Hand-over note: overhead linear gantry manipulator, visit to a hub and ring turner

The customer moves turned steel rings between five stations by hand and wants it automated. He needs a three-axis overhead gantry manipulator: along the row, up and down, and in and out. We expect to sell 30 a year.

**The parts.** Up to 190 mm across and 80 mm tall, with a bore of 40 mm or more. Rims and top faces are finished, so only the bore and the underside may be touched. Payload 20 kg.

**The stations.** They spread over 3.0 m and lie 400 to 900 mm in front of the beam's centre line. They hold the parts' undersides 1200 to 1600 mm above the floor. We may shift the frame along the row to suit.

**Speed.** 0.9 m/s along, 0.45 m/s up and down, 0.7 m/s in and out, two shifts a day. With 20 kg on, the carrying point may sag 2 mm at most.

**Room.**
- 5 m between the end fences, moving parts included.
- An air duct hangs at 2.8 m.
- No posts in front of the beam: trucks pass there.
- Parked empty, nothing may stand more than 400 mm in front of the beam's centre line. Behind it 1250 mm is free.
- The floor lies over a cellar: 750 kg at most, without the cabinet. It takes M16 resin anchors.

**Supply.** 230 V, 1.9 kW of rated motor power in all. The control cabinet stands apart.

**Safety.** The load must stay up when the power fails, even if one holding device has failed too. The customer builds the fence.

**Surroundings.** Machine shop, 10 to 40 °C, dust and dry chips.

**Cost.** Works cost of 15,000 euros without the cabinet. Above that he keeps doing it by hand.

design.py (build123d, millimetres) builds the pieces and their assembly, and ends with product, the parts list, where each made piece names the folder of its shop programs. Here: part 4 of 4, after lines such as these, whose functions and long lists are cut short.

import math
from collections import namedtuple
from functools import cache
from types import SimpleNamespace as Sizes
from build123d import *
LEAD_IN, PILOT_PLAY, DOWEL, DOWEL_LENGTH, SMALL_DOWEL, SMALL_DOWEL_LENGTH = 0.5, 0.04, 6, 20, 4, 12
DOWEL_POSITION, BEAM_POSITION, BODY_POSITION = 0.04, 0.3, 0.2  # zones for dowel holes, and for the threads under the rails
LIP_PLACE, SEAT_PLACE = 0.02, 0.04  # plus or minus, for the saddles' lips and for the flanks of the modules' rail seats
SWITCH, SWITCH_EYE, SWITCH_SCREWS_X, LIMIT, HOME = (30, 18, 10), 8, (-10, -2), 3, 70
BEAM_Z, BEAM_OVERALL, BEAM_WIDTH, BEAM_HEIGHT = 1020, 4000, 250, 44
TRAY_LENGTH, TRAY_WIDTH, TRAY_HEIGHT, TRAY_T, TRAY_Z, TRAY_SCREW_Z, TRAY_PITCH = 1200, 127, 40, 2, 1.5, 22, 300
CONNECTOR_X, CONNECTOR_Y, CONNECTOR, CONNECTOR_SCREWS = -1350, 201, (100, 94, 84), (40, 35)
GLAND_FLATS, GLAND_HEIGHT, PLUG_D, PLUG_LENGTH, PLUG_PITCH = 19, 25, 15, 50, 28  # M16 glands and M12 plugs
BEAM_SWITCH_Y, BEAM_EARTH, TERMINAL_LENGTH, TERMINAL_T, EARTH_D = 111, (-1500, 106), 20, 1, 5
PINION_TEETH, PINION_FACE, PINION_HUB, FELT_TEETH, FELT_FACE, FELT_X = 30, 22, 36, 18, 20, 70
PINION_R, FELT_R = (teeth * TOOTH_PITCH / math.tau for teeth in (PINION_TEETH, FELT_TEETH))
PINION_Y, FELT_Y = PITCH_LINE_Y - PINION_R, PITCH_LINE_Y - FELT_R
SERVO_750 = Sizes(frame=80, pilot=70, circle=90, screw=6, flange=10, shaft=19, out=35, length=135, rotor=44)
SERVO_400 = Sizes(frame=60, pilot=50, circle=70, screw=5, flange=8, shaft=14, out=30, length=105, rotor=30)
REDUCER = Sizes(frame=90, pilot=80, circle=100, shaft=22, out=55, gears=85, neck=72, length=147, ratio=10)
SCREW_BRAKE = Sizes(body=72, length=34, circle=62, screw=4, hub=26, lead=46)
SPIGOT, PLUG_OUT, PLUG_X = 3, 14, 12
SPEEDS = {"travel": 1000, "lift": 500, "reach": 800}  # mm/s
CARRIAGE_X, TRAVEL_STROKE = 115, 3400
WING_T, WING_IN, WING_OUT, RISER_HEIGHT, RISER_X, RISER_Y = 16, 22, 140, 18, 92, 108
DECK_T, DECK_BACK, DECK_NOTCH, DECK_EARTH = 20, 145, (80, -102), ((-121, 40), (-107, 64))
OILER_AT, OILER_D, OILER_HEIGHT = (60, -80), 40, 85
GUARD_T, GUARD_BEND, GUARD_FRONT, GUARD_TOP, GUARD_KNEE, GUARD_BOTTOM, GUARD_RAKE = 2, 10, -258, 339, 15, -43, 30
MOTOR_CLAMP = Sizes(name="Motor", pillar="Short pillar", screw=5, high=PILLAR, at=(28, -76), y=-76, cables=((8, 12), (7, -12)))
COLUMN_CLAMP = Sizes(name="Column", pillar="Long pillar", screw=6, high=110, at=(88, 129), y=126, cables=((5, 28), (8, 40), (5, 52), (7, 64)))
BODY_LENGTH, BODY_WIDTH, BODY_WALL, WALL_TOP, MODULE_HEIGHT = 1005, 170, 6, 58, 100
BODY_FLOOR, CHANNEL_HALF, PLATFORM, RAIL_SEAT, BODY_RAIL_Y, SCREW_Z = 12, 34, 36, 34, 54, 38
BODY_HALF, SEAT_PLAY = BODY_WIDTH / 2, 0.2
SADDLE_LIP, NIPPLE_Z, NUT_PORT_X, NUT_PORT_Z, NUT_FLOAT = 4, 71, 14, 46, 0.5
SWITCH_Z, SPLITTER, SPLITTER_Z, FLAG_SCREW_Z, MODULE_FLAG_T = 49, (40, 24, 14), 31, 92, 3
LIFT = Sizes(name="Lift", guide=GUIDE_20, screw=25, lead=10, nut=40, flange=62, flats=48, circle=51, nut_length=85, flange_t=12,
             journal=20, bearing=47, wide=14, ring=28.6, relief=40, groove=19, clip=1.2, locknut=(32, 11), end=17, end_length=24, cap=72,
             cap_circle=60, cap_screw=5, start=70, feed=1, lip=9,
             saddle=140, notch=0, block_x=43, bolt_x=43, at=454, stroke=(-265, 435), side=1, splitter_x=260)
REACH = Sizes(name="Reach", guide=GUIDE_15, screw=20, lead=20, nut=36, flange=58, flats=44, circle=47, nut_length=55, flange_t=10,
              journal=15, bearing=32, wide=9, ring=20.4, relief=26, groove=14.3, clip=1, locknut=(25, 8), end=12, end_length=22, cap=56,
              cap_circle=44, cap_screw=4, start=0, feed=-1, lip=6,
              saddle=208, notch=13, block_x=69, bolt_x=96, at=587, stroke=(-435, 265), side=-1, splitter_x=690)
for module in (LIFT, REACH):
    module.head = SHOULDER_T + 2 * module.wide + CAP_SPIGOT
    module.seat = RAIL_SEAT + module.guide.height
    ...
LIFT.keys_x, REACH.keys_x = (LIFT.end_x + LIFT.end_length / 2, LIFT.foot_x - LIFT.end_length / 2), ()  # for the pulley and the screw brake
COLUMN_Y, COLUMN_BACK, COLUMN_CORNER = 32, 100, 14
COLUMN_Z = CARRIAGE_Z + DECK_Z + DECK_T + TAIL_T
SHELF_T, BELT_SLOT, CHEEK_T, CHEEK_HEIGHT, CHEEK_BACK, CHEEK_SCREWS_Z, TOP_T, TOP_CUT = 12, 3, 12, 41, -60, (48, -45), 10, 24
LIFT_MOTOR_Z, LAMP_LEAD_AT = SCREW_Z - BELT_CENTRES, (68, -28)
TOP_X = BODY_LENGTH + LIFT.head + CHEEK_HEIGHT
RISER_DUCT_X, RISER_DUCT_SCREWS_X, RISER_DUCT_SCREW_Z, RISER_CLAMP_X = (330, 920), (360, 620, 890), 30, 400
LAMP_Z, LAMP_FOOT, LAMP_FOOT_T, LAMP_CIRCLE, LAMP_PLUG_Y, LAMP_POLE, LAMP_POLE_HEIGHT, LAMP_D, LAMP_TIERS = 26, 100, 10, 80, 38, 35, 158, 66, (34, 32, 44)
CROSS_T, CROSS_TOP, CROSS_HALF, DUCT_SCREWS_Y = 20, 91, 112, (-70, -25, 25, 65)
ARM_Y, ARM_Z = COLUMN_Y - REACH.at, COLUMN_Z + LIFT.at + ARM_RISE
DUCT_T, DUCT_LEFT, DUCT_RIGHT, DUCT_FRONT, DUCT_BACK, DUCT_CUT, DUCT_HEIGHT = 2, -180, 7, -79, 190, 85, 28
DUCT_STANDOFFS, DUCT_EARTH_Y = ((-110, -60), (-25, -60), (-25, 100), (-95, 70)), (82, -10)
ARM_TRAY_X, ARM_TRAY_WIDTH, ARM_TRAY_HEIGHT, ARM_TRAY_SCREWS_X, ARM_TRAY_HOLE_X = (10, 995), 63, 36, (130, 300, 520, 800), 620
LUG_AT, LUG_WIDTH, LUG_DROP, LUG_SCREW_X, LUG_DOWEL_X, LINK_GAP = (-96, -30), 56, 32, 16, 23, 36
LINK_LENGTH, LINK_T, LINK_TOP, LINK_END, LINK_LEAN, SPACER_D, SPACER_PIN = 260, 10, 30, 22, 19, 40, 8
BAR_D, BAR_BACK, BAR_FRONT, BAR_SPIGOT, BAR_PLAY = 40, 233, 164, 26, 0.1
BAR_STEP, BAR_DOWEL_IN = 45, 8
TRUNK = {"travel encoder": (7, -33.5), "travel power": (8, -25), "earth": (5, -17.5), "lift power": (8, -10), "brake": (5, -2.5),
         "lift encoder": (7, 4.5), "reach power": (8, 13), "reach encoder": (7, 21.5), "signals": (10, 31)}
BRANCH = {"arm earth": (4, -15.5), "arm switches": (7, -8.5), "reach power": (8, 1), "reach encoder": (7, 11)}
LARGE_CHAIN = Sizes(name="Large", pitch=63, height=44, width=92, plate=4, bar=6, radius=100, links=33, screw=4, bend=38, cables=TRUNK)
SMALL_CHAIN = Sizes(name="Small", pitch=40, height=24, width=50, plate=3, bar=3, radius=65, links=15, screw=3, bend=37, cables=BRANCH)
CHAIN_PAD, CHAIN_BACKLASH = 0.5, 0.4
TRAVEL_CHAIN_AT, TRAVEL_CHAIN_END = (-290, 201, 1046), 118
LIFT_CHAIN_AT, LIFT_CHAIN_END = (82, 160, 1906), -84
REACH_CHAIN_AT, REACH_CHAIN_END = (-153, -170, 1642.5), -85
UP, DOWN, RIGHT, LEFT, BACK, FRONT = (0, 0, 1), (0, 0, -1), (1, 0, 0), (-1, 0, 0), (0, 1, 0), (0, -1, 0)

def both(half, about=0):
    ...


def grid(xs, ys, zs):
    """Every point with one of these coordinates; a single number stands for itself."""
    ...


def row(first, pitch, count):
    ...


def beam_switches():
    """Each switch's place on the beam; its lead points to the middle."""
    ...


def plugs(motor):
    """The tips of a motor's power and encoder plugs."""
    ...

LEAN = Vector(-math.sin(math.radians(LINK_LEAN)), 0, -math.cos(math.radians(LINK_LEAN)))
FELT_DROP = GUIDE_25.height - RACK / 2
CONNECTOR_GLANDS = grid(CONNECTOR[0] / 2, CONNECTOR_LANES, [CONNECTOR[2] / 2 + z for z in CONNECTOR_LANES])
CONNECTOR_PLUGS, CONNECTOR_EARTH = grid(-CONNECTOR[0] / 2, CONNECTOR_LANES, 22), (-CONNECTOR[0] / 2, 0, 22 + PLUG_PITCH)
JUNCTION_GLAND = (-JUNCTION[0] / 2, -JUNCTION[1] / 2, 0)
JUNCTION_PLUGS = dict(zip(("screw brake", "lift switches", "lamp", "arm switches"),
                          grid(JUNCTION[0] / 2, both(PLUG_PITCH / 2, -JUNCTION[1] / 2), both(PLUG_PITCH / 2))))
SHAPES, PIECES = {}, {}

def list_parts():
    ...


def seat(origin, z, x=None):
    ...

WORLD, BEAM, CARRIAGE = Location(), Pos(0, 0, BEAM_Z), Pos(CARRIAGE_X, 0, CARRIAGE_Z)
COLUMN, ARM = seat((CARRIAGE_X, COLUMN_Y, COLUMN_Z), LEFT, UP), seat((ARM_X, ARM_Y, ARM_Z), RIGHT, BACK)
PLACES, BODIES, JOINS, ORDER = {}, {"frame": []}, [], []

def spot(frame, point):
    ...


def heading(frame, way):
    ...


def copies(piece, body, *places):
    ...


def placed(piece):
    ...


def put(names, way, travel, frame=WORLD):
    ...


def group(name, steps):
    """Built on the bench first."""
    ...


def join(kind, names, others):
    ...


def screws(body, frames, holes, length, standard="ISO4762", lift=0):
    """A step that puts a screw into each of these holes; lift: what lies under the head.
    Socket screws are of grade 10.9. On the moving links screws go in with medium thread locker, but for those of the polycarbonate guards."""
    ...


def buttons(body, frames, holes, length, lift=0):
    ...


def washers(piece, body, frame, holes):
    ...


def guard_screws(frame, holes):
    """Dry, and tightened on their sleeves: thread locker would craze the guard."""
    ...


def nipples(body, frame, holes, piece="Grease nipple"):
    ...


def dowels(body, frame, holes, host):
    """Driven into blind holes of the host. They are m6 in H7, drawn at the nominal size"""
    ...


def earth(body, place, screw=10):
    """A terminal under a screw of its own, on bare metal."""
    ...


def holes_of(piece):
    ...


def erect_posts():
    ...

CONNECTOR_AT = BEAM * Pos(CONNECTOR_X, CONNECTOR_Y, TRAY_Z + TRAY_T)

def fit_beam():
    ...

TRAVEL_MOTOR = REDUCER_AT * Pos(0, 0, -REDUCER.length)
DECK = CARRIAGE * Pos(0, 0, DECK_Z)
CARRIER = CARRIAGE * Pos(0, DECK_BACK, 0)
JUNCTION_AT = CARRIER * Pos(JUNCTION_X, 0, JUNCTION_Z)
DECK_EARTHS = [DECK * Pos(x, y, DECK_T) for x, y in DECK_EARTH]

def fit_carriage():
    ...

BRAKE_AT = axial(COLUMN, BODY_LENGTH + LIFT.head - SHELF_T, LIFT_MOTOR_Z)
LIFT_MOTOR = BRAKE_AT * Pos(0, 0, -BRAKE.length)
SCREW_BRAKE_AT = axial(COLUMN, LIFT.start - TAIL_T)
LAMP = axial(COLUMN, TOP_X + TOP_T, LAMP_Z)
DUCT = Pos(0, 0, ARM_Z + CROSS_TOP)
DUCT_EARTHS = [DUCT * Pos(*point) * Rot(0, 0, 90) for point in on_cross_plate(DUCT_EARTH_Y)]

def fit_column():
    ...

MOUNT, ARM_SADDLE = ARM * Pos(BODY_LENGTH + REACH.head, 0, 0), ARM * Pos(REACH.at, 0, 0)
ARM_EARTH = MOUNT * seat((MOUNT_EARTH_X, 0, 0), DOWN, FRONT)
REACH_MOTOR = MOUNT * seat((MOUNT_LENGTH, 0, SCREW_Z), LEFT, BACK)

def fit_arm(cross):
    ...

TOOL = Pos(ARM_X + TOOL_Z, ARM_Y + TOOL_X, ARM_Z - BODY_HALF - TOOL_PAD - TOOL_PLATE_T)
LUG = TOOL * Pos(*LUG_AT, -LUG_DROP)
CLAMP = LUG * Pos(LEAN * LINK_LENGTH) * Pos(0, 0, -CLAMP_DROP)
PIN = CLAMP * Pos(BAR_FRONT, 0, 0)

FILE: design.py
def fit_tool():
    front, rear = (LUG * seat(Vector(way) * LINK_GAP / 2, way, LEAN) for way in (FRONT, BACK))
    bolts, clamp = holes_of("Tool link").bolts, copies("Bar clamp", "arm", CLAMP)
    bar_at, lug = CLAMP * seat((0, 0, 0), RIGHT, UP), copies("Tool lug", "arm", LUG)
    bar = join("clamp", copies("Tool bar", "arm", bar_at), clamp)
    pinned = lambda piece, frame, host: [dowels("arm", frame, SHAPES[piece].holes[f"{face}_dowels"], host) for face in ("front", "rear")]
    lug = group("lug", [{"put": lug}, *pinned("Tool lug", LUG, lug), dowels("arm", LUG, holes_of("Tool lug").dowels, lug)])
    setting = join("press", copies("Dowel", "arm", CLAMP * seat((0, 0, BAR_DOWEL_IN - BAR_D / 2), DOWN)), clamp)  # it stands proud, to be pulled
    tool = group("tool", [
        {"put": clamp}, put(bar, LEFT, BAR_FRONT + 20), put(setting, DOWN, DOWEL_LENGTH), screws("arm", CLAMP, holes_of("Bar clamp").screw, 25),
        *pinned("Bar clamp", CLAMP, clamp), dowels("arm", bar_at, holes_of("Tool bar").dowel, bar),
        put(copies("Tool link", "arm", rear), BACK, 40), put(lug, FRONT, 40),
        put(copies("Link spacer", "arm", LUG * seat(LEAN * LINK_LENGTH / 2, BACK)), FRONT, 40),
        put(copies("Tool link", "arm", front), FRONT, 20), screws("arm", front, bolts, 70),
        washers("Lock nut M10", "arm", rear, bolts) | {"travel": 20},
        put(copies("Tool pin", "arm", PIN), RIGHT, 30), screws("arm", PIN, holes_of("Tool pin").screw, 30),
        put(copies("Tool plate", "arm", TOOL), UP, 30), screws("arm", TOOL, holes_of("Tool plate").lug, 20)])
    ORDER.extend([put(tool, DOWN, 30), screws("arm", TOOL, holes_of("Tool plate").screws, 20)])


# ---------------------------------------------------------------- Cable chains

# follows: how far the last pin goes along the chain's x for each millimetre of its axis; hand: -1 where the cables lie the other way round
CHAINS = {"travel": Sizes(size=LARGE_CHAIN, frame=Pos(*TRAVEL_CHAIN_AT), end=TRAVEL_CHAIN_END, follows=1, hand=1, first="frame", last="carriage"),
          "lift": Sizes(size=SMALL_CHAIN, frame=seat(LIFT_CHAIN_AT, LEFT, UP), end=LIFT_CHAIN_END, follows=1, hand=1, first="carriage", last="lift"),
          "reach": Sizes(size=SMALL_CHAIN, frame=seat(REACH_CHAIN_AT, UP, FRONT), end=REACH_CHAIN_END, follows=-1, hand=-1, first="arm", last="lift")}


def solve(function, low, high):
    """Where a rising function passes zero."""
    for _ in range(32):
        middle = (low + high) / 2
        low, high = (middle, high) if function(middle) < 0 else (low, middle)
    return low


def chain_pose(chain, moved=0):
    """The pins (x, z) and the bend at each: they lie along the fixed run, a half circle and the moving run."""
    c = chain.size

    def pins(centre):
        def track(s):
            angle = min(max((s - centre) / c.radius, 0), math.pi)
            return min(s, centre) + c.radius * math.sin(angle) - max(s - centre - math.pi * c.radius, 0), c.radius * (1 - math.cos(angle))
        runs = [0]
        for _ in range(c.links):
            runs.append(solve(lambda s: math.dist(track(s), track(runs[-1])) - c.pitch, runs[-1], runs[-1] + 1.1 * c.pitch))
        return [track(s) for s in runs]

    found = pins(solve(lambda centre: pins(centre)[-1][0] - chain.end - chain.follows * moved, 0, c.links * c.pitch - 2.5 * c.radius))
    headings = [0, *(abs(math.degrees(math.atan2(b[1] - a[1], b[0] - a[0]))) for a, b in zip(found, found[1:])), 180]
    return found, [b - a for a, b in zip(headings, headings[1:])]


def hang_chain(axis):
    """Each link is a body on the pin of its neighbour, from both ends; the middle pin closes the loop."""
    chain = CHAINS[axis]
    c, (pins, chain.bends) = chain.size, chain_pose(chain)
    chain.bodies = [chain.first, *(f"{axis} link {k + 1}" for k in range(c.links)), chain.last]
    chain.places = [chain.frame * Pos(-c.pitch, 0, 0),
                    *(chain.frame * Pos(x, 0, z) * Rot(0, -sum(chain.bends[:k + 1]), 0) for k, (x, z) in enumerate(pins))]
    kinds = [f"{axis.title()} first link", *[f"{c.name} link"] * c.links, f"{axis.title()} last link"]
    names = [copies(kind, body, place)[0] for kind, body, place in zip(kinds, chain.bodies, chain.places)]
    chain.joints = {}
    for k, ((x, z), bend) in enumerate(zip(pins, chain.bends)):
        pair, at = chain.bodies[k:k + 2], spot(chain.frame, (x, 0, z))
        if k == c.links // 2:
            chain.loop = {"between": pair, "at": at, "axis": heading(chain.frame, FRONT)}
        else:
            (on, moves), way = (pair, FRONT) if k < c.links // 2 else (pair[::-1], BACK)
            chain.joints[k] = {"name": f"{axis} pin {k + 1}", "type": "hinge", "on": on, "moves": moves, "at": at, "axis": heading(chain.frame, way),
                               "limp": True, "range": [round(-CHAIN_BACKLASH - bend, 1), round(c.bend - bend, 1)]}
    ORDER.extend({"put": names[k::2], "in_place": "opened"} for k in range(2))


def fit_chains_and_covers():
    floor, duct = copies("Duct floor", "lift", DUCT), holes_of("Duct floor")
    standoffs = join("press", copies("Standoff", "lift", *[DUCT * Pos(x, y, 0) for x, y in DUCT_STANDOFFS]), floor)
    ORDER.extend([put(group("duct", [{"put": floor}, put(standoffs, DOWN, 30)]), (-1, 0, 1), 100), buttons("lift", DUCT, duct.screws, 12),
                  *[step for place in DUCT_EARTHS for step in earth("lift", place, 12)],
                  nipples("lift", ARM_SADDLE, holes_of("Reach saddle").upper_nipples, "Long grease nipple"),
                  put(copies("Chain riser", "carriage", COLUMN), BACK, 30), buttons("carriage", COLUMN, holes_of("Chain riser").screws, 12),
                  put(copies("Riser cable clamp", "carriage", seat((*LIFT_CHAIN_AT[:2], COLUMN_Z + RISER_CLAMP_X), LEFT, UP)), LEFT, 30),
                  buttons("carriage", COLUMN, holes_of("Chain riser").clamp, 10)])
    for axis in CHAINS:
        hang_chain(axis)
    cover = copies("Drive cover", "carriage", CARRIAGE)
    lid_at = CARRIAGE * Pos(0, GUARD_FRONT, GUARD_TOP)
    lid = join("glue", copies("Drive lid", "carriage", lid_at), cover)  # solvent cement
    pan = join("glue", copies("Drive floor", "carriage", CARRIAGE * Pos(0, 0, GUARD_BOTTOM)), cover)
    ORDER.extend([
        buttons("frame", BEAM * Pos(0, BEAM_WIDTH / 2, TRAY_Z), holes_of("Chain tray").chain, 12),
        buttons("carriage", CARRIER, holes_of("Chain carrier").chain, 20),
        buttons("carriage", COLUMN, holes_of("Chain riser").chain, 10), buttons("lift", DUCT, duct.lift_chain, 10),
        buttons("arm", ARM, holes_of("Arm tray").chain, 10), buttons("lift", DUCT, duct.reach_chain, 10),
        put(copies("Duct lid", "lift", DUCT), UP, 40), buttons("lift", DUCT, holes_of("Duct lid").screws, 10),
        put(copies("Column shroud", "carriage", COLUMN), RIGHT, 150),
        *[step for holes in SHAPES["Column shroud"].holes.values() for step in guard_screws(COLUMN, holes)]])
    for c in (MOTOR_CLAMP, COLUMN_CLAMP):
        foot, name = DECK * Pos(*c.at, DECK_T), f"{c.name} cable clamp"
        top = foot * Pos(0, 0, c.high)
        ORDER.extend([put(copies(c.pillar, "carriage", foot), UP, 20), put(copies(name, "carriage", top), UP, 20),
                      screws("carriage", top, holes_of(name).screw, 25)])
    ORDER.extend([
        put(copies("Cover post", "carriage", *[DECK * Pos(*point) for point in holes_of("Deck").posts.points]), UP, 20),
        put(group("drive cover", [{"put": cover}, put(lid, UP, 20), put(pan, DOWN, 20)]), FRONT, 220),
        *[step for holes in SHAPES["Drive cover"].holes.values() for step in guard_screws(CARRIAGE, holes)],
        *guard_screws(lid_at, holes_of("Drive lid").posts)])


# ---------------------------------------------------------------- Cables

def run(body, d, *corners, frame=WORLD):
    """A cable's points through these corners, bent at three diameters."""
    points = [Vector(spot(frame, corner)) for corner in corners]
    ways = [(b - a).normalized() for a, b in zip(points, points[1:])]
    marks = [(points[0], ways[0])]
    for corner, a, b in zip(points[1:], ways, ways[1:]):
        reach = 3 * d * math.tan(math.radians(a.get_angle(b)) / 2)
        marks += [(corner - a * reach, a), (corner + b * reach, b)]
    marks.append((points[-1], ways[-1]))
    marks = [mark for mark, after in zip(marks, marks[1:]) if (after[0] - mark[0]).length > 1] + marks[-1:]
    return [[body, [round(v, 1) for v in point], [round(v, 3) for v in way]] for point, way in marks]


def through(axis, lane, way=1):
    """A cable's points in a chain, one in each link."""
    chain = CHAINS[axis]
    return [[body, spot(place, (chain.size.pitch / 2, chain.hand * lane, 0)), heading(place, (way, 0, 0))]
            for body, place in zip(chain.bodies, chain.places)][::way]


def cable(d, colour, *parts):
    return {"d": d, "finish": f"{colour} rubber", "through": [point for part in parts for point in part]}


# Along the carrier the cables lie in three lanes (y) and three tiers (z). Out of the chain, those of each lane drop at a place of their own (x)
FRONT_LANE, NEAR_LANE, FAR_LANE = 114, COLUMN_CLAMP.y, 138
DROPS_X, TIERS_Z = {FRONT_LANE: -262, NEAR_LANE: -252, FAR_LANE: -242}, row(1186, -12, 3)
BARREL = (0, TERMINAL_LENGTH, (EARTH_D + 1) / 2 + 0.2)


def tip_of(frame, at, way, length):
    """Where a cable leaves a gland or a plug."""
    return spot(frame, Vector(at) + Vector(way) * length)


def from_base(name, *corners):
    """A cable in one length: out of its gland, along the tray and the travel chain, and on through these corners of the carriage."""
    (d, lane), (_, chain_y, chain_z) = TRUNK[name], TRAVEL_CHAIN_AT
    (x, y, z), way = tip_of(CONNECTOR_AT, CONNECTOR_GLANDS[list(TRUNK).index(name)], RIGHT, GLAND_HEIGHT), chain_y + lane
    tray = [(x, y, z), (x + 40, y, z), (x + 140, way, z), (x + 200, way, z), (x + 320, way, chain_z), (x + 380, way, chain_z)]
    leaving = (TRAVEL_CHAIN_AT[0] + TRAVEL_CHAIN_END - 42, way, chain_z + 2 * LARGE_CHAIN.radius)
    return run("frame", d, *tray) + through("travel", lane) + run("carriage", d, leaving, *corners)


def drop(name, lane, tier):
    """The corners from the chain's end down to a tier and forward into a lane."""
    x, y, z = DROPS_X[lane], TRAVEL_CHAIN_AT[1] + TRUNK[name][1], TIERS_Z[tier]
    return [(x, y, TRAVEL_CHAIN_AT[2] + 2 * LARGE_CHAIN.radius), (x, y, z), (x, lane, z)]


def from_junction(name, lane):
    """The corners from a plug of the junction box into a lane, above the tiers."""
    x, y, z = tip_of(JUNCTION_AT, JUNCTION_PLUGS[name], RIGHT, PLUG_LENGTH)
    return [(x, y, z), (x + 15, y, z), (x + 65, lane, z)]


def splitter_socket(m, frame, end, z):
    return spot(frame, (m.splitter_x + end * (SPLITTER[0] / 2 + 8), m.side * (BODY_HALF + SPLITTER[2] / 2), SPLITTER_Z + z))


def beam_cables():
    """The switches' leads lie in the tray; the far one's goes past the base connector and turns back into it."""
    cables, tips = [], [tip_of(CONNECTOR_AT, at, LEFT, PLUG_LENGTH) for at in CONNECTOR_PLUGS]
    for place, tip in zip(beam_switches(), tips[::-1]):
        x, y, z = spot(BEAM * place, (-SWITCH[0] / 2, 0, SWITCH[2] / 2))
        side, lane = (1, tip[1]) if x < CONNECTOR_X else (-1, BEAM_WIDTH / 2 + 18)
        back = [(tip[0] - 25, lane, tip[2]), (tip[0] - 25, *tip[1:])] if side < 0 else []
        cables.append(cable(4, "black", run("frame", 4, (x, y, z), (x + side * 15, y, z), (x + side * 40, lane, z), (x + side * 90, lane, tip[2]),
                                            *back, tip)))
    (x, y, z), tip = spot(BEAM * Pos(*BEAM_EARTH, BEAM_HEIGHT), BARREL), tip_of(CONNECTOR_AT, CONNECTOR_EARTH, LEFT, GLAND_HEIGHT)
    return [*cables, cable(EARTH_D, "green", run("frame", EARTH_D, (x, y, z), (x, y + 15, z), (x, *tip[1:]), tip))]


def carriage_cables():
    cables, guard, (x, y, z) = [], MOTOR_CLAMP.y, tip_of(JUNCTION_AT, JUNCTION_GLAND, LEFT, GLAND_HEIGHT)
    turn, way = DROPS_X[FRONT_LANE] - 20, TRAVEL_CHAIN_AT[1] + TRUNK["signals"][1]
    cables.append(cable(TRUNK["signals"][0], "black",
                        from_base("signals", (turn, way, TRAVEL_CHAIN_AT[2] + 2 * LARGE_CHAIN.radius), (turn, y, z), (x, y, z))))
    for tier, (name, plug_at) in enumerate(zip(("travel encoder", "travel power"), plugs(SERVO_750)[::-1])):
        z, tip = TIERS_Z[tier], spot(TRAVEL_MOTOR, plug_at)
        cables.append(cable(TRUNK[name][0], "black", from_base(name, *drop(name, FRONT_LANE, tier), (-10, FRONT_LANE, z), (-10, guard, z),
                                                               (tip[0], guard, z), (tip[0], guard, tip[2]), tip)))
    x, y, z = spot(DECK_EARTHS[0], BARREL)
    lead = from_base("earth", *drop("earth", FRONT_LANE, 2), (x, FRONT_LANE, TIERS_Z[2]), (x, y + 12, z), (x, y, z))
    return [*cables, cable(EARTH_D, "green", lead)]


def column_cables():
    def rising(x, z):
        """Up through the column's cable clamp."""
        return [(x, NEAR_LANE, z), (x, NEAR_LANE, 1286)]

    cables, inside = [], COLUMN_Y + 78.5
    tips = {"lift power": spot(LIFT_MOTOR, plugs(SERVO_750)[0]), "brake": spot(BRAKE_AT, (0, SERVO_750.frame / 2 + PLUG_OUT, -35)),
            "lift encoder": spot(LIFT_MOTOR, plugs(SERVO_750)[1])}
    for tier, (name, tip) in enumerate(tips.items()):
        cables.append(cable(TRUNK[name][0], "black", from_base(name, *drop(name, NEAR_LANE, tier), *rising(tip[0], TIERS_Z[tier]),
                                                               (tip[0], inside, 1326), (tip[0], inside, tip[2]), tip)))
    start, hole, tip = from_junction("lamp", NEAR_LANE), spot(COLUMN, (TOP_X - 26, *LAMP_LEAD_AT)), spot(LAMP, (0, LAMP_PLUG_Y, -TOP_T - 6))
    cables.append(cable(5, "black", run("carriage", 5, *start, *rising(hole[0], start[0][2]), (hole[0], hole[1], 1344), hole,
                                        (tip[0], tip[1], hole[2]), tip)))
    x, y, z = tip_of(JUNCTION_AT, JUNCTION_PLUGS["screw brake"], RIGHT, PLUG_LENGTH)
    tip = spot(SCREW_BRAKE_AT, (0, SCREW_BRAKE.lead, -SCREW_BRAKE.length / 2))
    cables.append(cable(6, "black", run("carriage", 6, (x, y, z), (x + 15, y, z), (x + 65, y, tip[2]), (tip[0], y, tip[2]), tip)))
    tip = splitter_socket(LIFT, COLUMN, -1, -6.5)
    start = from_junction("lift switches", tip[1])
    return [*cables, cable(6, "black", run("carriage", 6, *start, (tip[0], tip[1], start[0][2]), tip))]


def switch_leads(m, frame, body):
    cables, y, lane = [], m.side * (BODY_HALF + SWITCH[2] / 2), m.side * (BODY_HALF + SPLITTER[2] / 2)
    for x, end, z in zip(m.switches_x, (-1, 1, 1), (6.5, 6.5, -6.5)):
        corners = [(x - end * SWITCH[0] / 2, y, SWITCH_Z), (x - end * 21, y, SWITCH_Z), (x - end * 42, lane, SPLITTER_Z + z)]
        cables.append(cable(3.5, "black", run(body, 3.5, *[spot(frame, corner) for corner in corners], splitter_socket(m, frame, end, z))))
    return cables


def arm_cables():
    """Up the riser, through the lift chain, along the duct and through the reach chain. The earth lead is in two lengths, which end in the duct."""
    (lift_x, lift_y, lift_z), (reach_x, _, reach_z) = LIFT_CHAIN_AT, REACH_CHAIN_AT
    cables, moving_x, duct_z, run_z = [], lift_x - 2 * SMALL_CHAIN.radius, ARM_Z + CROSS_TOP + DUCT_T + 5, reach_z + 2 * SMALL_CHAIN.radius
    for k, (name, (d, lane)) in enumerate(BRANCH.items()):
        up, x, y = 58 + 12 * k, reach_x - lane, lift_y + lane
        rising = lambda z: [(up, FAR_LANE, z), (up, FAR_LANE, 1360), (lift_x, y, 1470), (lift_x, y, lift_z - 60)]
        landing, leaving = [(moving_x, y, duct_z + 26), (moving_x, y, duct_z)], [(x, -30, run_z), (x, -45, run_z)]
        on_arm = lambda *corners: through("reach", lane, -1) + run("arm", d, (x, REACH_CHAIN_AT[1] + 60, reach_z), *corners)
        if name == "arm earth":
            (deck_x, deck_y, deck_z), first, second, tip = (spot(at, BARREL) for at in (DECK_EARTHS[1], *DUCT_EARTHS, ARM_EARTH))
            start = [(deck_x, deck_y, deck_z), (deck_x, FRONT_LANE, deck_z), (deck_x, FRONT_LANE, 1257), (deck_x + 24, FAR_LANE, 1257)]
            cables += [cable(d, "green", run("carriage", d, *start, *rising(1257)), through("lift", lane),
                             run("lift", d, *landing, (moving_x, *first[1:]), first)),
                       cable(d, "green", run("lift", d, second, (x, *second[1:]), *leaving),
                             on_arm((x, tip[1] - 70, reach_z), (tip[0] - 4, tip[1] - 30, tip[2]), (tip[0], tip[1] - 6, tip[2]), tip))]
            continue
        if name == "arm switches":
            corners, tip, hole = from_junction(name, FAR_LANE), splitter_socket(REACH, ARM, -1, -6.5), ARM_Y + ARM_TRAY_HOLE_X + 2
            start = run("carriage", d, *corners, *rising(corners[0][2]))
            end = on_arm((x, hole, reach_z), (x, hole, tip[2]), (tip[0], hole, tip[2]), tip)
        else:
            tier = int(name == "reach encoder")
            tip = spot(REACH_MOTOR, plugs(SERVO_400)[tier])
            start = from_base(name, *drop(name, FAR_LANE, tier), *rising(TIERS_Z[tier]))
            end = on_arm((x, 380, reach_z), (x, 470, tip[2]), (x, tip[1], tip[2]), tip)
        cables.append(cable(d, "black", start, through("lift", lane),
                            run("lift", d, *landing, (-88 - lane * 0.4, y, duct_z), (x, 95 + lane * 0.4, duct_z), (x, 30, duct_z), *leaving), end))
    return cables


def lay_cables():
    cables = [*beam_cables(), *carriage_cables(), *column_cables(), *switch_leads(LIFT, COLUMN, "carriage"), *switch_leads(REACH, ARM, "arm"),
              *arm_cables()]
    x, y, z = spot(DECK, (OILER_AT[0], OILER_AT[1] - OILER_D / 2 - 6, DECK_T + 15))
    axle = spot(CARRIAGE, (FELT_X, FELT_Y, WING_T + 6))
    return [*cables, cable(4, "amber", run("carriage", 4, (x, y, z), (x, y - 8, z), (axle[0], axle[1], z), axle))]  # the oil line


def work_cycle(stations):
    """From station to station in steps of one chain pitch, in which the links roll through their bends."""
    steps, now = [], dict.fromkeys(CHAINS, 0)
    for station in stations:
        count = max(math.ceil(abs(to - now[axis]) / CHAINS[axis].size.pitch) for axis, to in station.items())
        seconds = max(abs(to - now[axis]) / SPEEDS[axis] for axis, to in station.items())
        for k in range(1, count + 1):
            move = {}
            for axis, to in station.items():
                chain, move[axis] = CHAINS[axis], round(now[axis] + (to - now[axis]) * k / count, 2)
                bends = chain_pose(chain, move[axis])[1]
                move |= {joint["name"]: round(bends[pin] - chain.bends[pin], 5) for pin, joint in chain.joints.items()}
            steps.append({"move": move, "seconds": round(seconds / count, 3), "steady": True})
        now |= station
    return steps


# ---------------------------------------------------------------- Tolerances

def positions(zone, holes):
    """Each hole's axis lies in a zone of this diameter."""
    return [{"at": spot(WORLD, Vector(point) + Vector(holes.way) * holes.depth / 2), "d": holes.d, "position": zone} for point in holes.points]


def face_places(band, points):
    """The face at each point lies within this much of its place, either way."""
    return [{"at": spot(WORLD, point), "place": band} for point in points]


def tolerances():
    """The threads under the rails, the dowel holes, and the flanks between which the modules' rails and blocks lie.
    The long extrusions' dowel holes take their places from the jig's bushes."""
    rails = {"Beam": BEAM_POSITION, "Short beam": BEAM_POSITION, "Lift body": BODY_POSITION, "Reach body": BODY_POSITION}
    close = {name: positions(zone, holes_of(name).rails) for name, zone in rails.items()}
    for name, shape in SHAPES.items():
        for title, holes in getattr(shape, "holes", {}).items():
            if title.endswith("dowels") and name not in (*rails, "Bracket upright"):
                close.setdefault(name, []).extend(positions(DOWEL_POSITION, holes))
    for m in (LIFT, REACH):
        seats_y = [y for rail_y in both(BODY_RAIL_Y) for y in both((m.guide.width + SEAT_PLAY) / 2, rail_y)]
        close[f"{m.name} body"] += face_places(SEAT_PLACE, grid(m.rail_x, seats_y, (RAIL_SEAT + PLATFORM) / 2))
        close[f"{m.name} saddle"] += face_places(LIP_PLACE, grid(m.block_x, both(BODY_RAIL_Y + m.guide.block[1] / 2), m.seat - SADDLE_LIP / 2))
    return {name: {"general": "ISO 2768-mK", "features": features} for name, features in close.items()}


if __name__ == "__main__":
    list_parts()
    erect_posts()
    fit_beam()
    fit_carriage()
    fit_arm(fit_column())
    fit_tool()
    fit_chains_and_covers()

    assembly = Compound(children=[
        *placed("Floor plate"),  # Floor plate
        *placed("Foot plate"),  # Foot plate
        *placed("Post"),  # Post
        *placed("Head plate"),  # Head plate
        *placed("Foot gusset"),  # Foot gusset
        *placed("Long gusset"),  # Long gusset
        *placed("Small gusset"),  # Small gusset
        *placed("Short gusset"),  # Short gusset
        *placed("Beam"),  # Beam
        *placed("Short beam"),  # Short beam
        *placed("Rack"),  # Rack
        *placed("Short rack"),  # Short rack
        *placed("Travel rail"),  # Travel rail
        *placed("Earth terminal"),  # Earth terminal
        *placed("Long strip"),  # Long strip
        *placed("Short strip"),  # Short strip
        *placed("Chain tray"),  # Chain tray
        *placed("Base connector"),  # Base connector
        *placed("Switch"),  # Switch
        *placed("Travel block"),  # Travel block
        *placed("End block"),  # End block
        *placed("Travel buffer"),  # Travel buffer
        *placed("Drive wing"),  # Drive wing
        *placed("Idle wing"),  # Idle wing
        *placed("Deck"),  # Deck
        *placed("Felt axle"),  # Felt axle
        *placed("Felt pinion"),  # Felt pinion
        *placed("Travel flag"),  # Travel flag
        *placed("Dowel"),  # Dowel
        *placed("Short pillar"),  # Short pillar
        *placed("Beam cover"),  # Beam cover
        *placed("Cover sleeve"),  # Cover sleeve
        *placed("Reducer case"),  # Reducer case
        *placed("Reducer output"),  # Reducer output
        *placed("Reducer input"),  # Reducer input
        *placed("Servo 750 stator"),  # Servo 750 stator
        *placed("Servo 750 rotor"),  # Servo 750 rotor
        *placed("Reducer plate"),  # Reducer plate
        *placed("Pinion"),  # Pinion
        *placed("End washer"),  # End washer
        *placed("Washer M6"),  # Washer M6
        *placed("Jack block"),  # Jack block
        *placed("Nut M8"),  # Nut M8
        *placed("Oiler"),  # Oiler
        *placed("Chain carrier"),  # Chain carrier
        *placed("Junction box"),  # Junction box
        *placed("Cable clip"),  # Cable clip
        *placed("Chain hood"),  # Chain hood
        *placed("Bracket sole"),  # Bracket sole
        *placed("Bracket upright"),  # Bracket upright
        *placed("Bracket spine"),  # Bracket spine
        *placed("Bracket rib"),  # Bracket rib
        *placed("Brake case"),  # Brake case
        *placed("Brake shaft"),  # Brake shaft
        *placed("Lamp pole"),  # Lamp pole
        *placed("Lamp green"),  # Lamp green
        *placed("Lamp amber"),  # Lamp amber
        *placed("Lamp red"),  # Lamp red
        *placed("Lift body"),  # Lift body
        *placed("Lift head"),  # Lift head
        *placed("Lift tail"),  # Lift tail
        *placed("Lift screw"),  # Lift screw
        *placed("Bearing 6204 inner"),  # Bearing 6204 inner
        *placed("Bearing 6204 outer"),  # Bearing 6204 outer
        *placed("Lift ball nut"),  # Lift ball nut
        *placed("Lift nut housing"),  # Lift nut housing
        *placed("Lift circlip"),  # Lift circlip
        *placed("Lift rail"),  # Lift rail
        *placed("Lift block"),  # Lift block
        *placed("Bearing 7204 inner"),  # Bearing 7204 inner
        *placed("Bearing 7204 outer"),  # Bearing 7204 outer
        *placed("Lift bearing cap"),  # Lift bearing cap
        *placed("Lift locknut"),  # Lift locknut
        *placed("Screw brake case"),  # Screw brake case
        *placed("Screw brake hub"),  # Screw brake hub
        *placed("Brake circlip"),  # Brake circlip
        *placed("Grease nipple"),  # Grease nipple
        *placed("Long grease nipple"),  # Long grease nipple
        *placed("Module buffer"),  # Module buffer
        *placed("Small dowel"),  # Small dowel
        *placed("Lift saddle"),  # Lift saddle
        *placed("Splitter"),  # Splitter
        *placed("Flag spacer"),  # Flag spacer
        *placed("Module flag"),  # Module flag
        *placed("Lift cover"),  # Lift cover
        *placed("Key"),  # Key
        *placed("Screw pulley"),  # Screw pulley
        *placed("Motor pulley"),  # Motor pulley
        *placed("Belt"),  # Belt
        *placed("Belt cheek"),  # Belt cheek
        *placed("Column cap"),  # Column cap
        *placed("Cross plate"),  # Cross plate
        *placed("Reach body"),  # Reach body
        *placed("Reach head"),  # Reach head
        *placed("Reach tail"),  # Reach tail
        *placed("Reach screw"),  # Reach screw
        *placed("Bearing 6002 inner"),  # Bearing 6002 inner
        *placed("Bearing 6002 outer"),  # Bearing 6002 outer
        *placed("Reach ball nut"),  # Reach ball nut
        *placed("Reach nut housing"),  # Reach nut housing
        *placed("Reach circlip"),  # Reach circlip
        *placed("Reach buffer"),  # Reach buffer
        *placed("Reach rail"),  # Reach rail
        *placed("Reach block"),  # Reach block
        *placed("Bearing 7002 inner"),  # Bearing 7002 inner
        *placed("Bearing 7002 outer"),  # Bearing 7002 outer
        *placed("Reach bearing cap"),  # Reach bearing cap
        *placed("Reach locknut"),  # Reach locknut
        *placed("Reach saddle"),  # Reach saddle
        *placed("Reach cover"),  # Reach cover
        *placed("Servo 400 stator"),  # Servo 400 stator
        *placed("Servo 400 rotor"),  # Servo 400 rotor
        *placed("Coupling"),  # Coupling
        *placed("Nose block"),  # Nose block
        *placed("Motor mount"),  # Motor mount
        *placed("Arm tray"),  # Arm tray
        *placed("Grommet"),  # Grommet
        *placed("Nose back"),  # Nose back
        *placed("Nose hood"),  # Nose hood
        *placed("Motor back"),  # Motor back
        *placed("Motor hood"),  # Motor hood
        *placed("Bar clamp"),  # Bar clamp
        *placed("Tool lug"),  # Tool lug
        *placed("Tool bar"),  # Tool bar
        *placed("Tool link"),  # Tool link
        *placed("Link spacer"),  # Link spacer
        *placed("Lock nut M10"),  # Lock nut M10
        *placed("Tool pin"),  # Tool pin
        *placed("Tool plate"),  # Tool plate
        *placed("Duct floor"),  # Duct floor
        *placed("Standoff"),  # Standoff
        *placed("Chain riser"),  # Chain riser
        *placed("Riser cable clamp"),  # Riser cable clamp
        *placed("Travel first link"),  # Travel first link
        *placed("Large link"),  # Large link
        *placed("Travel last link"),  # Travel last link
        *placed("Lift first link"),  # Lift first link
        *placed("Small link"),  # Small link
        *placed("Lift last link"),  # Lift last link
        *placed("Reach first link"),  # Reach first link
        *placed("Reach last link"),  # Reach last link
        *placed("Drive cover"),  # Drive cover
        *placed("Drive lid"),  # Drive lid
        *placed("Drive floor"),  # Drive floor
        *placed("Duct lid"),  # Duct lid
        *placed("Column shroud"),  # Column shroud
        *placed("Cover post"),  # Cover post
        *placed("Guard sleeve"),  # Guard sleeve
        *placed("Motor cable clamp"),  # Motor cable clamp
        *placed("Long pillar"),  # Long pillar
        *placed("Column cable clamp"),  # Column cable clamp
        *placed("Button screw M3x10"),  # Button screw M3x10
        *placed("Button screw M4x6"),  # Button screw M4x6
        *placed("Button screw M4x8"),  # Button screw M4x8
        *placed("Button screw M4x10"),  # Button screw M4x10
        *placed("Button screw M4x12"),  # Button screw M4x12
        *placed("Button screw M4x20"),  # Button screw M4x20
        *placed("Button screw M5x10"),  # Button screw M5x10
        *placed("Button screw M5x12"),  # Button screw M5x12
        *placed("Button screw M6x10"),  # Button screw M6x10
        *placed("Button screw M6x12"),  # Button screw M6x12
        *placed("Button screw M6x16"),  # Button screw M6x16
        *placed("Countersunk screw M16x45"),  # Countersunk screw M16x45
        *placed("Screw M3x12"),  # Screw M3x12
        *placed("Screw M4x12"),  # Screw M4x12
        *placed("Screw M4x16"),  # Screw M4x16
        *placed("Screw M4x20"),  # Screw M4x20
        *placed("Screw M4x40"),  # Screw M4x40
        *placed("Screw M5x16"),  # Screw M5x16
        *placed("Screw M5x20"),  # Screw M5x20
        *placed("Screw M5x25"),  # Screw M5x25
        *placed("Screw M5x55"),  # Screw M5x55
        *placed("Screw M6x16"),  # Screw M6x16
        *placed("Screw M6x20"),  # Screw M6x20
        *placed("Screw M6x25"),  # Screw M6x25
        *placed("Screw M6x30"),  # Screw M6x30
        *placed("Screw M6x70"),  # Screw M6x70
        *placed("Screw M6x110"),  # Screw M6x110
        *placed("Screw M8x20"),  # Screw M8x20
        *placed("Screw M8x30"),  # Screw M8x30
        *placed("Screw M8x35"),  # Screw M8x35
        *placed("Screw M8x70"),  # Screw M8x70
        *placed("Screw M10x30"),  # Screw M10x30
        *placed("Screw M10x70"),  # Screw M10x70
        *placed("Screw M12x40"),  # Screw M12x40
        *placed("Set screw M5x10"),  # Set screw M5x10

        *placed("Set screw M8x40"),  # Set screw M8x40
        *placed("Set screw M16x25"),  # Set screw M16x25
    ])

    def spins(name, on, frame, at, axis):
        return {"name": name, "type": "hinge", "on": on, "moves": name, "at": spot(frame, at), "axis": heading(frame, axis)}

    product = {
        "name": "Three-axis gantry manipulator",
        "yearly": 30,
        "pieces": PIECES,
        "bodies": BODIES,
        "joins": JOINS,
        "tolerances": tolerances(),
        "joints": [
            {"name": "travel", "type": "slide", "on": "frame", "moves": "carriage", "at": spot(CARRIAGE, (0, 0, 0)), "axis": RIGHT,
             "range": both(TRAVEL_STROKE / 2, -CARRIAGE_X)},
            {"name": "lift", "type": "slide", "on": "carriage", "moves": "lift", "at": spot(COLUMN, (LIFT.at, 0, SCREW_Z)), "axis": UP,
             "range": LIFT.stroke},
            {"name": "reach", "type": "slide", "on": "lift", "moves": "arm", "at": spot(ARM, (REACH.at, 0, SCREW_Z)), "axis": FRONT,
             "range": REACH.stroke},
            spins("pinion", "carriage", CARRIAGE, (0, PINION_Y, -FELT_DROP), UP),
            spins("felt pinion", "carriage", CARRIAGE, (FELT_X, FELT_Y, -FELT_DROP), UP),
            spins("travel rotor", "carriage", TRAVEL_MOTOR, (0, 0, 0), DOWN),
            spins("lift screw", "carriage", COLUMN, (BODY_LENGTH, 0, SCREW_Z), RIGHT),
            spins("lift rotor", "carriage", LIFT_MOTOR, (0, 0, 0), UP),
            spins("reach screw", "arm", ARM, (BODY_LENGTH, 0, SCREW_Z), RIGHT),
            *[joint for chain in CHAINS.values() for joint in chain.joints.values()]],
        "loops": [chain.loop for chain in CHAINS.values()],
        "couples": [
            {"follows": "pinion", "drive": "travel", "ratio": math.degrees(1 / PINION_R), "between": ["Pinion-1", "Rack-3"], "unit": True},
            {"follows": "felt pinion", "drive": "travel", "ratio": math.degrees(1 / FELT_R), "between": ["Felt pinion-1", "Rack-3"], "unit": True},
            {"follows": "travel rotor", "drive": "pinion", "ratio": REDUCER.ratio, "between": ["Reducer input-1", "Reducer output-1"], "unit": True},
            {"follows": "lift screw", "drive": "lift", "ratio": -360 / LIFT.lead, "between": ["Lift screw-1", "Lift ball nut-1"], "unit": True},
            {"follows": "lift rotor", "drive": "lift screw", "ratio": 1, "between": ["Motor pulley-1", "Screw pulley-1"], "belt": "Belt-1"},
            {"follows": "reach screw", "drive": "reach", "ratio": -360 / REACH.lead, "between": ["Reach screw-1", "Reach ball nut-1"], "unit": True}],
        # The ranges are the controller's; it ramps each move at 3 m/s2. From full speed, travel, lift and reach stop at peak torque
        #   44, 13 (10 going up) and 25 mm past their limit switches; their buffers lie 51, 19 (16 at the top) and 31 mm past the stroke.
        # An arm that coasts in without torque brings 22 J; its buffers have 17 mm of squeeze for that.
        # Thrust from the motors' rated torque, at 92% (reducer and rack), 86% (belt and screw) and 90% (screw); the peak is three times that
        "drives": [
            {"joint": "travel", "by": ["Servo 750 stator-1", "Servo 750 rotor-1"], "rated": 690, "peak": 2070, "speed": SPEEDS["travel"]},
            {"joint": "lift", "by": ["Servo 750 stator-2", "Servo 750 rotor-2"], "rated": 1290, "peak": 3870, "speed": SPEEDS["lift"], "brake": True},
            {"joint": "reach", "by": ["Servo 400 stator-1", "Servo 400 rotor-1"], "rated": 355, "peak": 1065, "speed": SPEEDS["reach"]}],
        "tools": [{"on": "Tool pin-1", "at": spot(PIN, (0, 0, BAR_D / 2)), "payload_kg": 20}],
        # The cabinet stands apart; its multipole plug goes into the base connector.
        # It has a lockable mains isolator, a 16 A breaker for the drives, and a 2 A fuse in each 24 V line.
        # A braking resistor of 50 ohms and 300 W on the lift's drive takes what the sinking arm gives back.
        # Its two-channel stop circuit, from the stop buttons and the gates of the site's fence,
        #   slows the axes, closes both brakes of the lift, then cuts all three drives.
        # Earth: each motor by its cable's fourth core, the beam from the base connector, and the deck by a lead through the travel chain.
        #   From the deck a lead goes through the lift chain to the duct, and from there through the reach chain to the arm.
        # Drive outputs, 230 V with earth: travel and lift 4.8 A (14 A peak), reach 2.8 A (8.5 A peak),
        #   each by its own 4 x 1 mm2 power cable, in one length from its gland in the base connector to the motor's plug.
        # Encoders, 5 V 0.2 A each, from their drives, by three shielded cables, in one length along the same way.
        #   The reach motor's two cables go on through the lift chain, the duct and the reach chain.
        # Motor brake, 24 V 0.5 A, from the first brake relay, by its own cable; it closes without power.
        # Screw brake, 24 V 0.5 A, from the second brake relay, by the signal cable and the junction box; it closes without power.
        #   Its pulses come back the same way. If they differ from the lift motor's encoder by a quarter turn, the belt has failed,
        #   and the stop circuit opens.
        # 24 V 0.3 A from the control supply, by the signal cable and the junction box's M12 sockets: the stack light on three outputs,
        #   and the lift's and the arm's three switches, each through its splitter, on six inputs.
        # The beam's three switches, on the same supply, go to M12 sockets of the base connector.
        "cables": lay_cables(),
        "order": ORDER,
        "show": work_cycle([{"travel": -900, "lift": -230, "reach": -360}, {"reach": 200}, {"lift": 340}, {"travel": 1200, "lift": 40, "reach": 0},
                            {"lift": -120, "reach": 160},
                            {"travel": 0, "lift": 0, "reach": 0}]),
        "stands": False,
        "mounted": ["Floor plate-1", "Floor plate-2"],
        "spec": {"grams": 660000,
                 "size": [BEAM_OVERALL, None, None], "volts": 230, "watts": 1900,
                 "loads": [{"on": "Tool pin-1", "newtons": 200, "way": DOWN, "at": spot(PIN, (0, 0, BAR_D / 2))}]},
    }
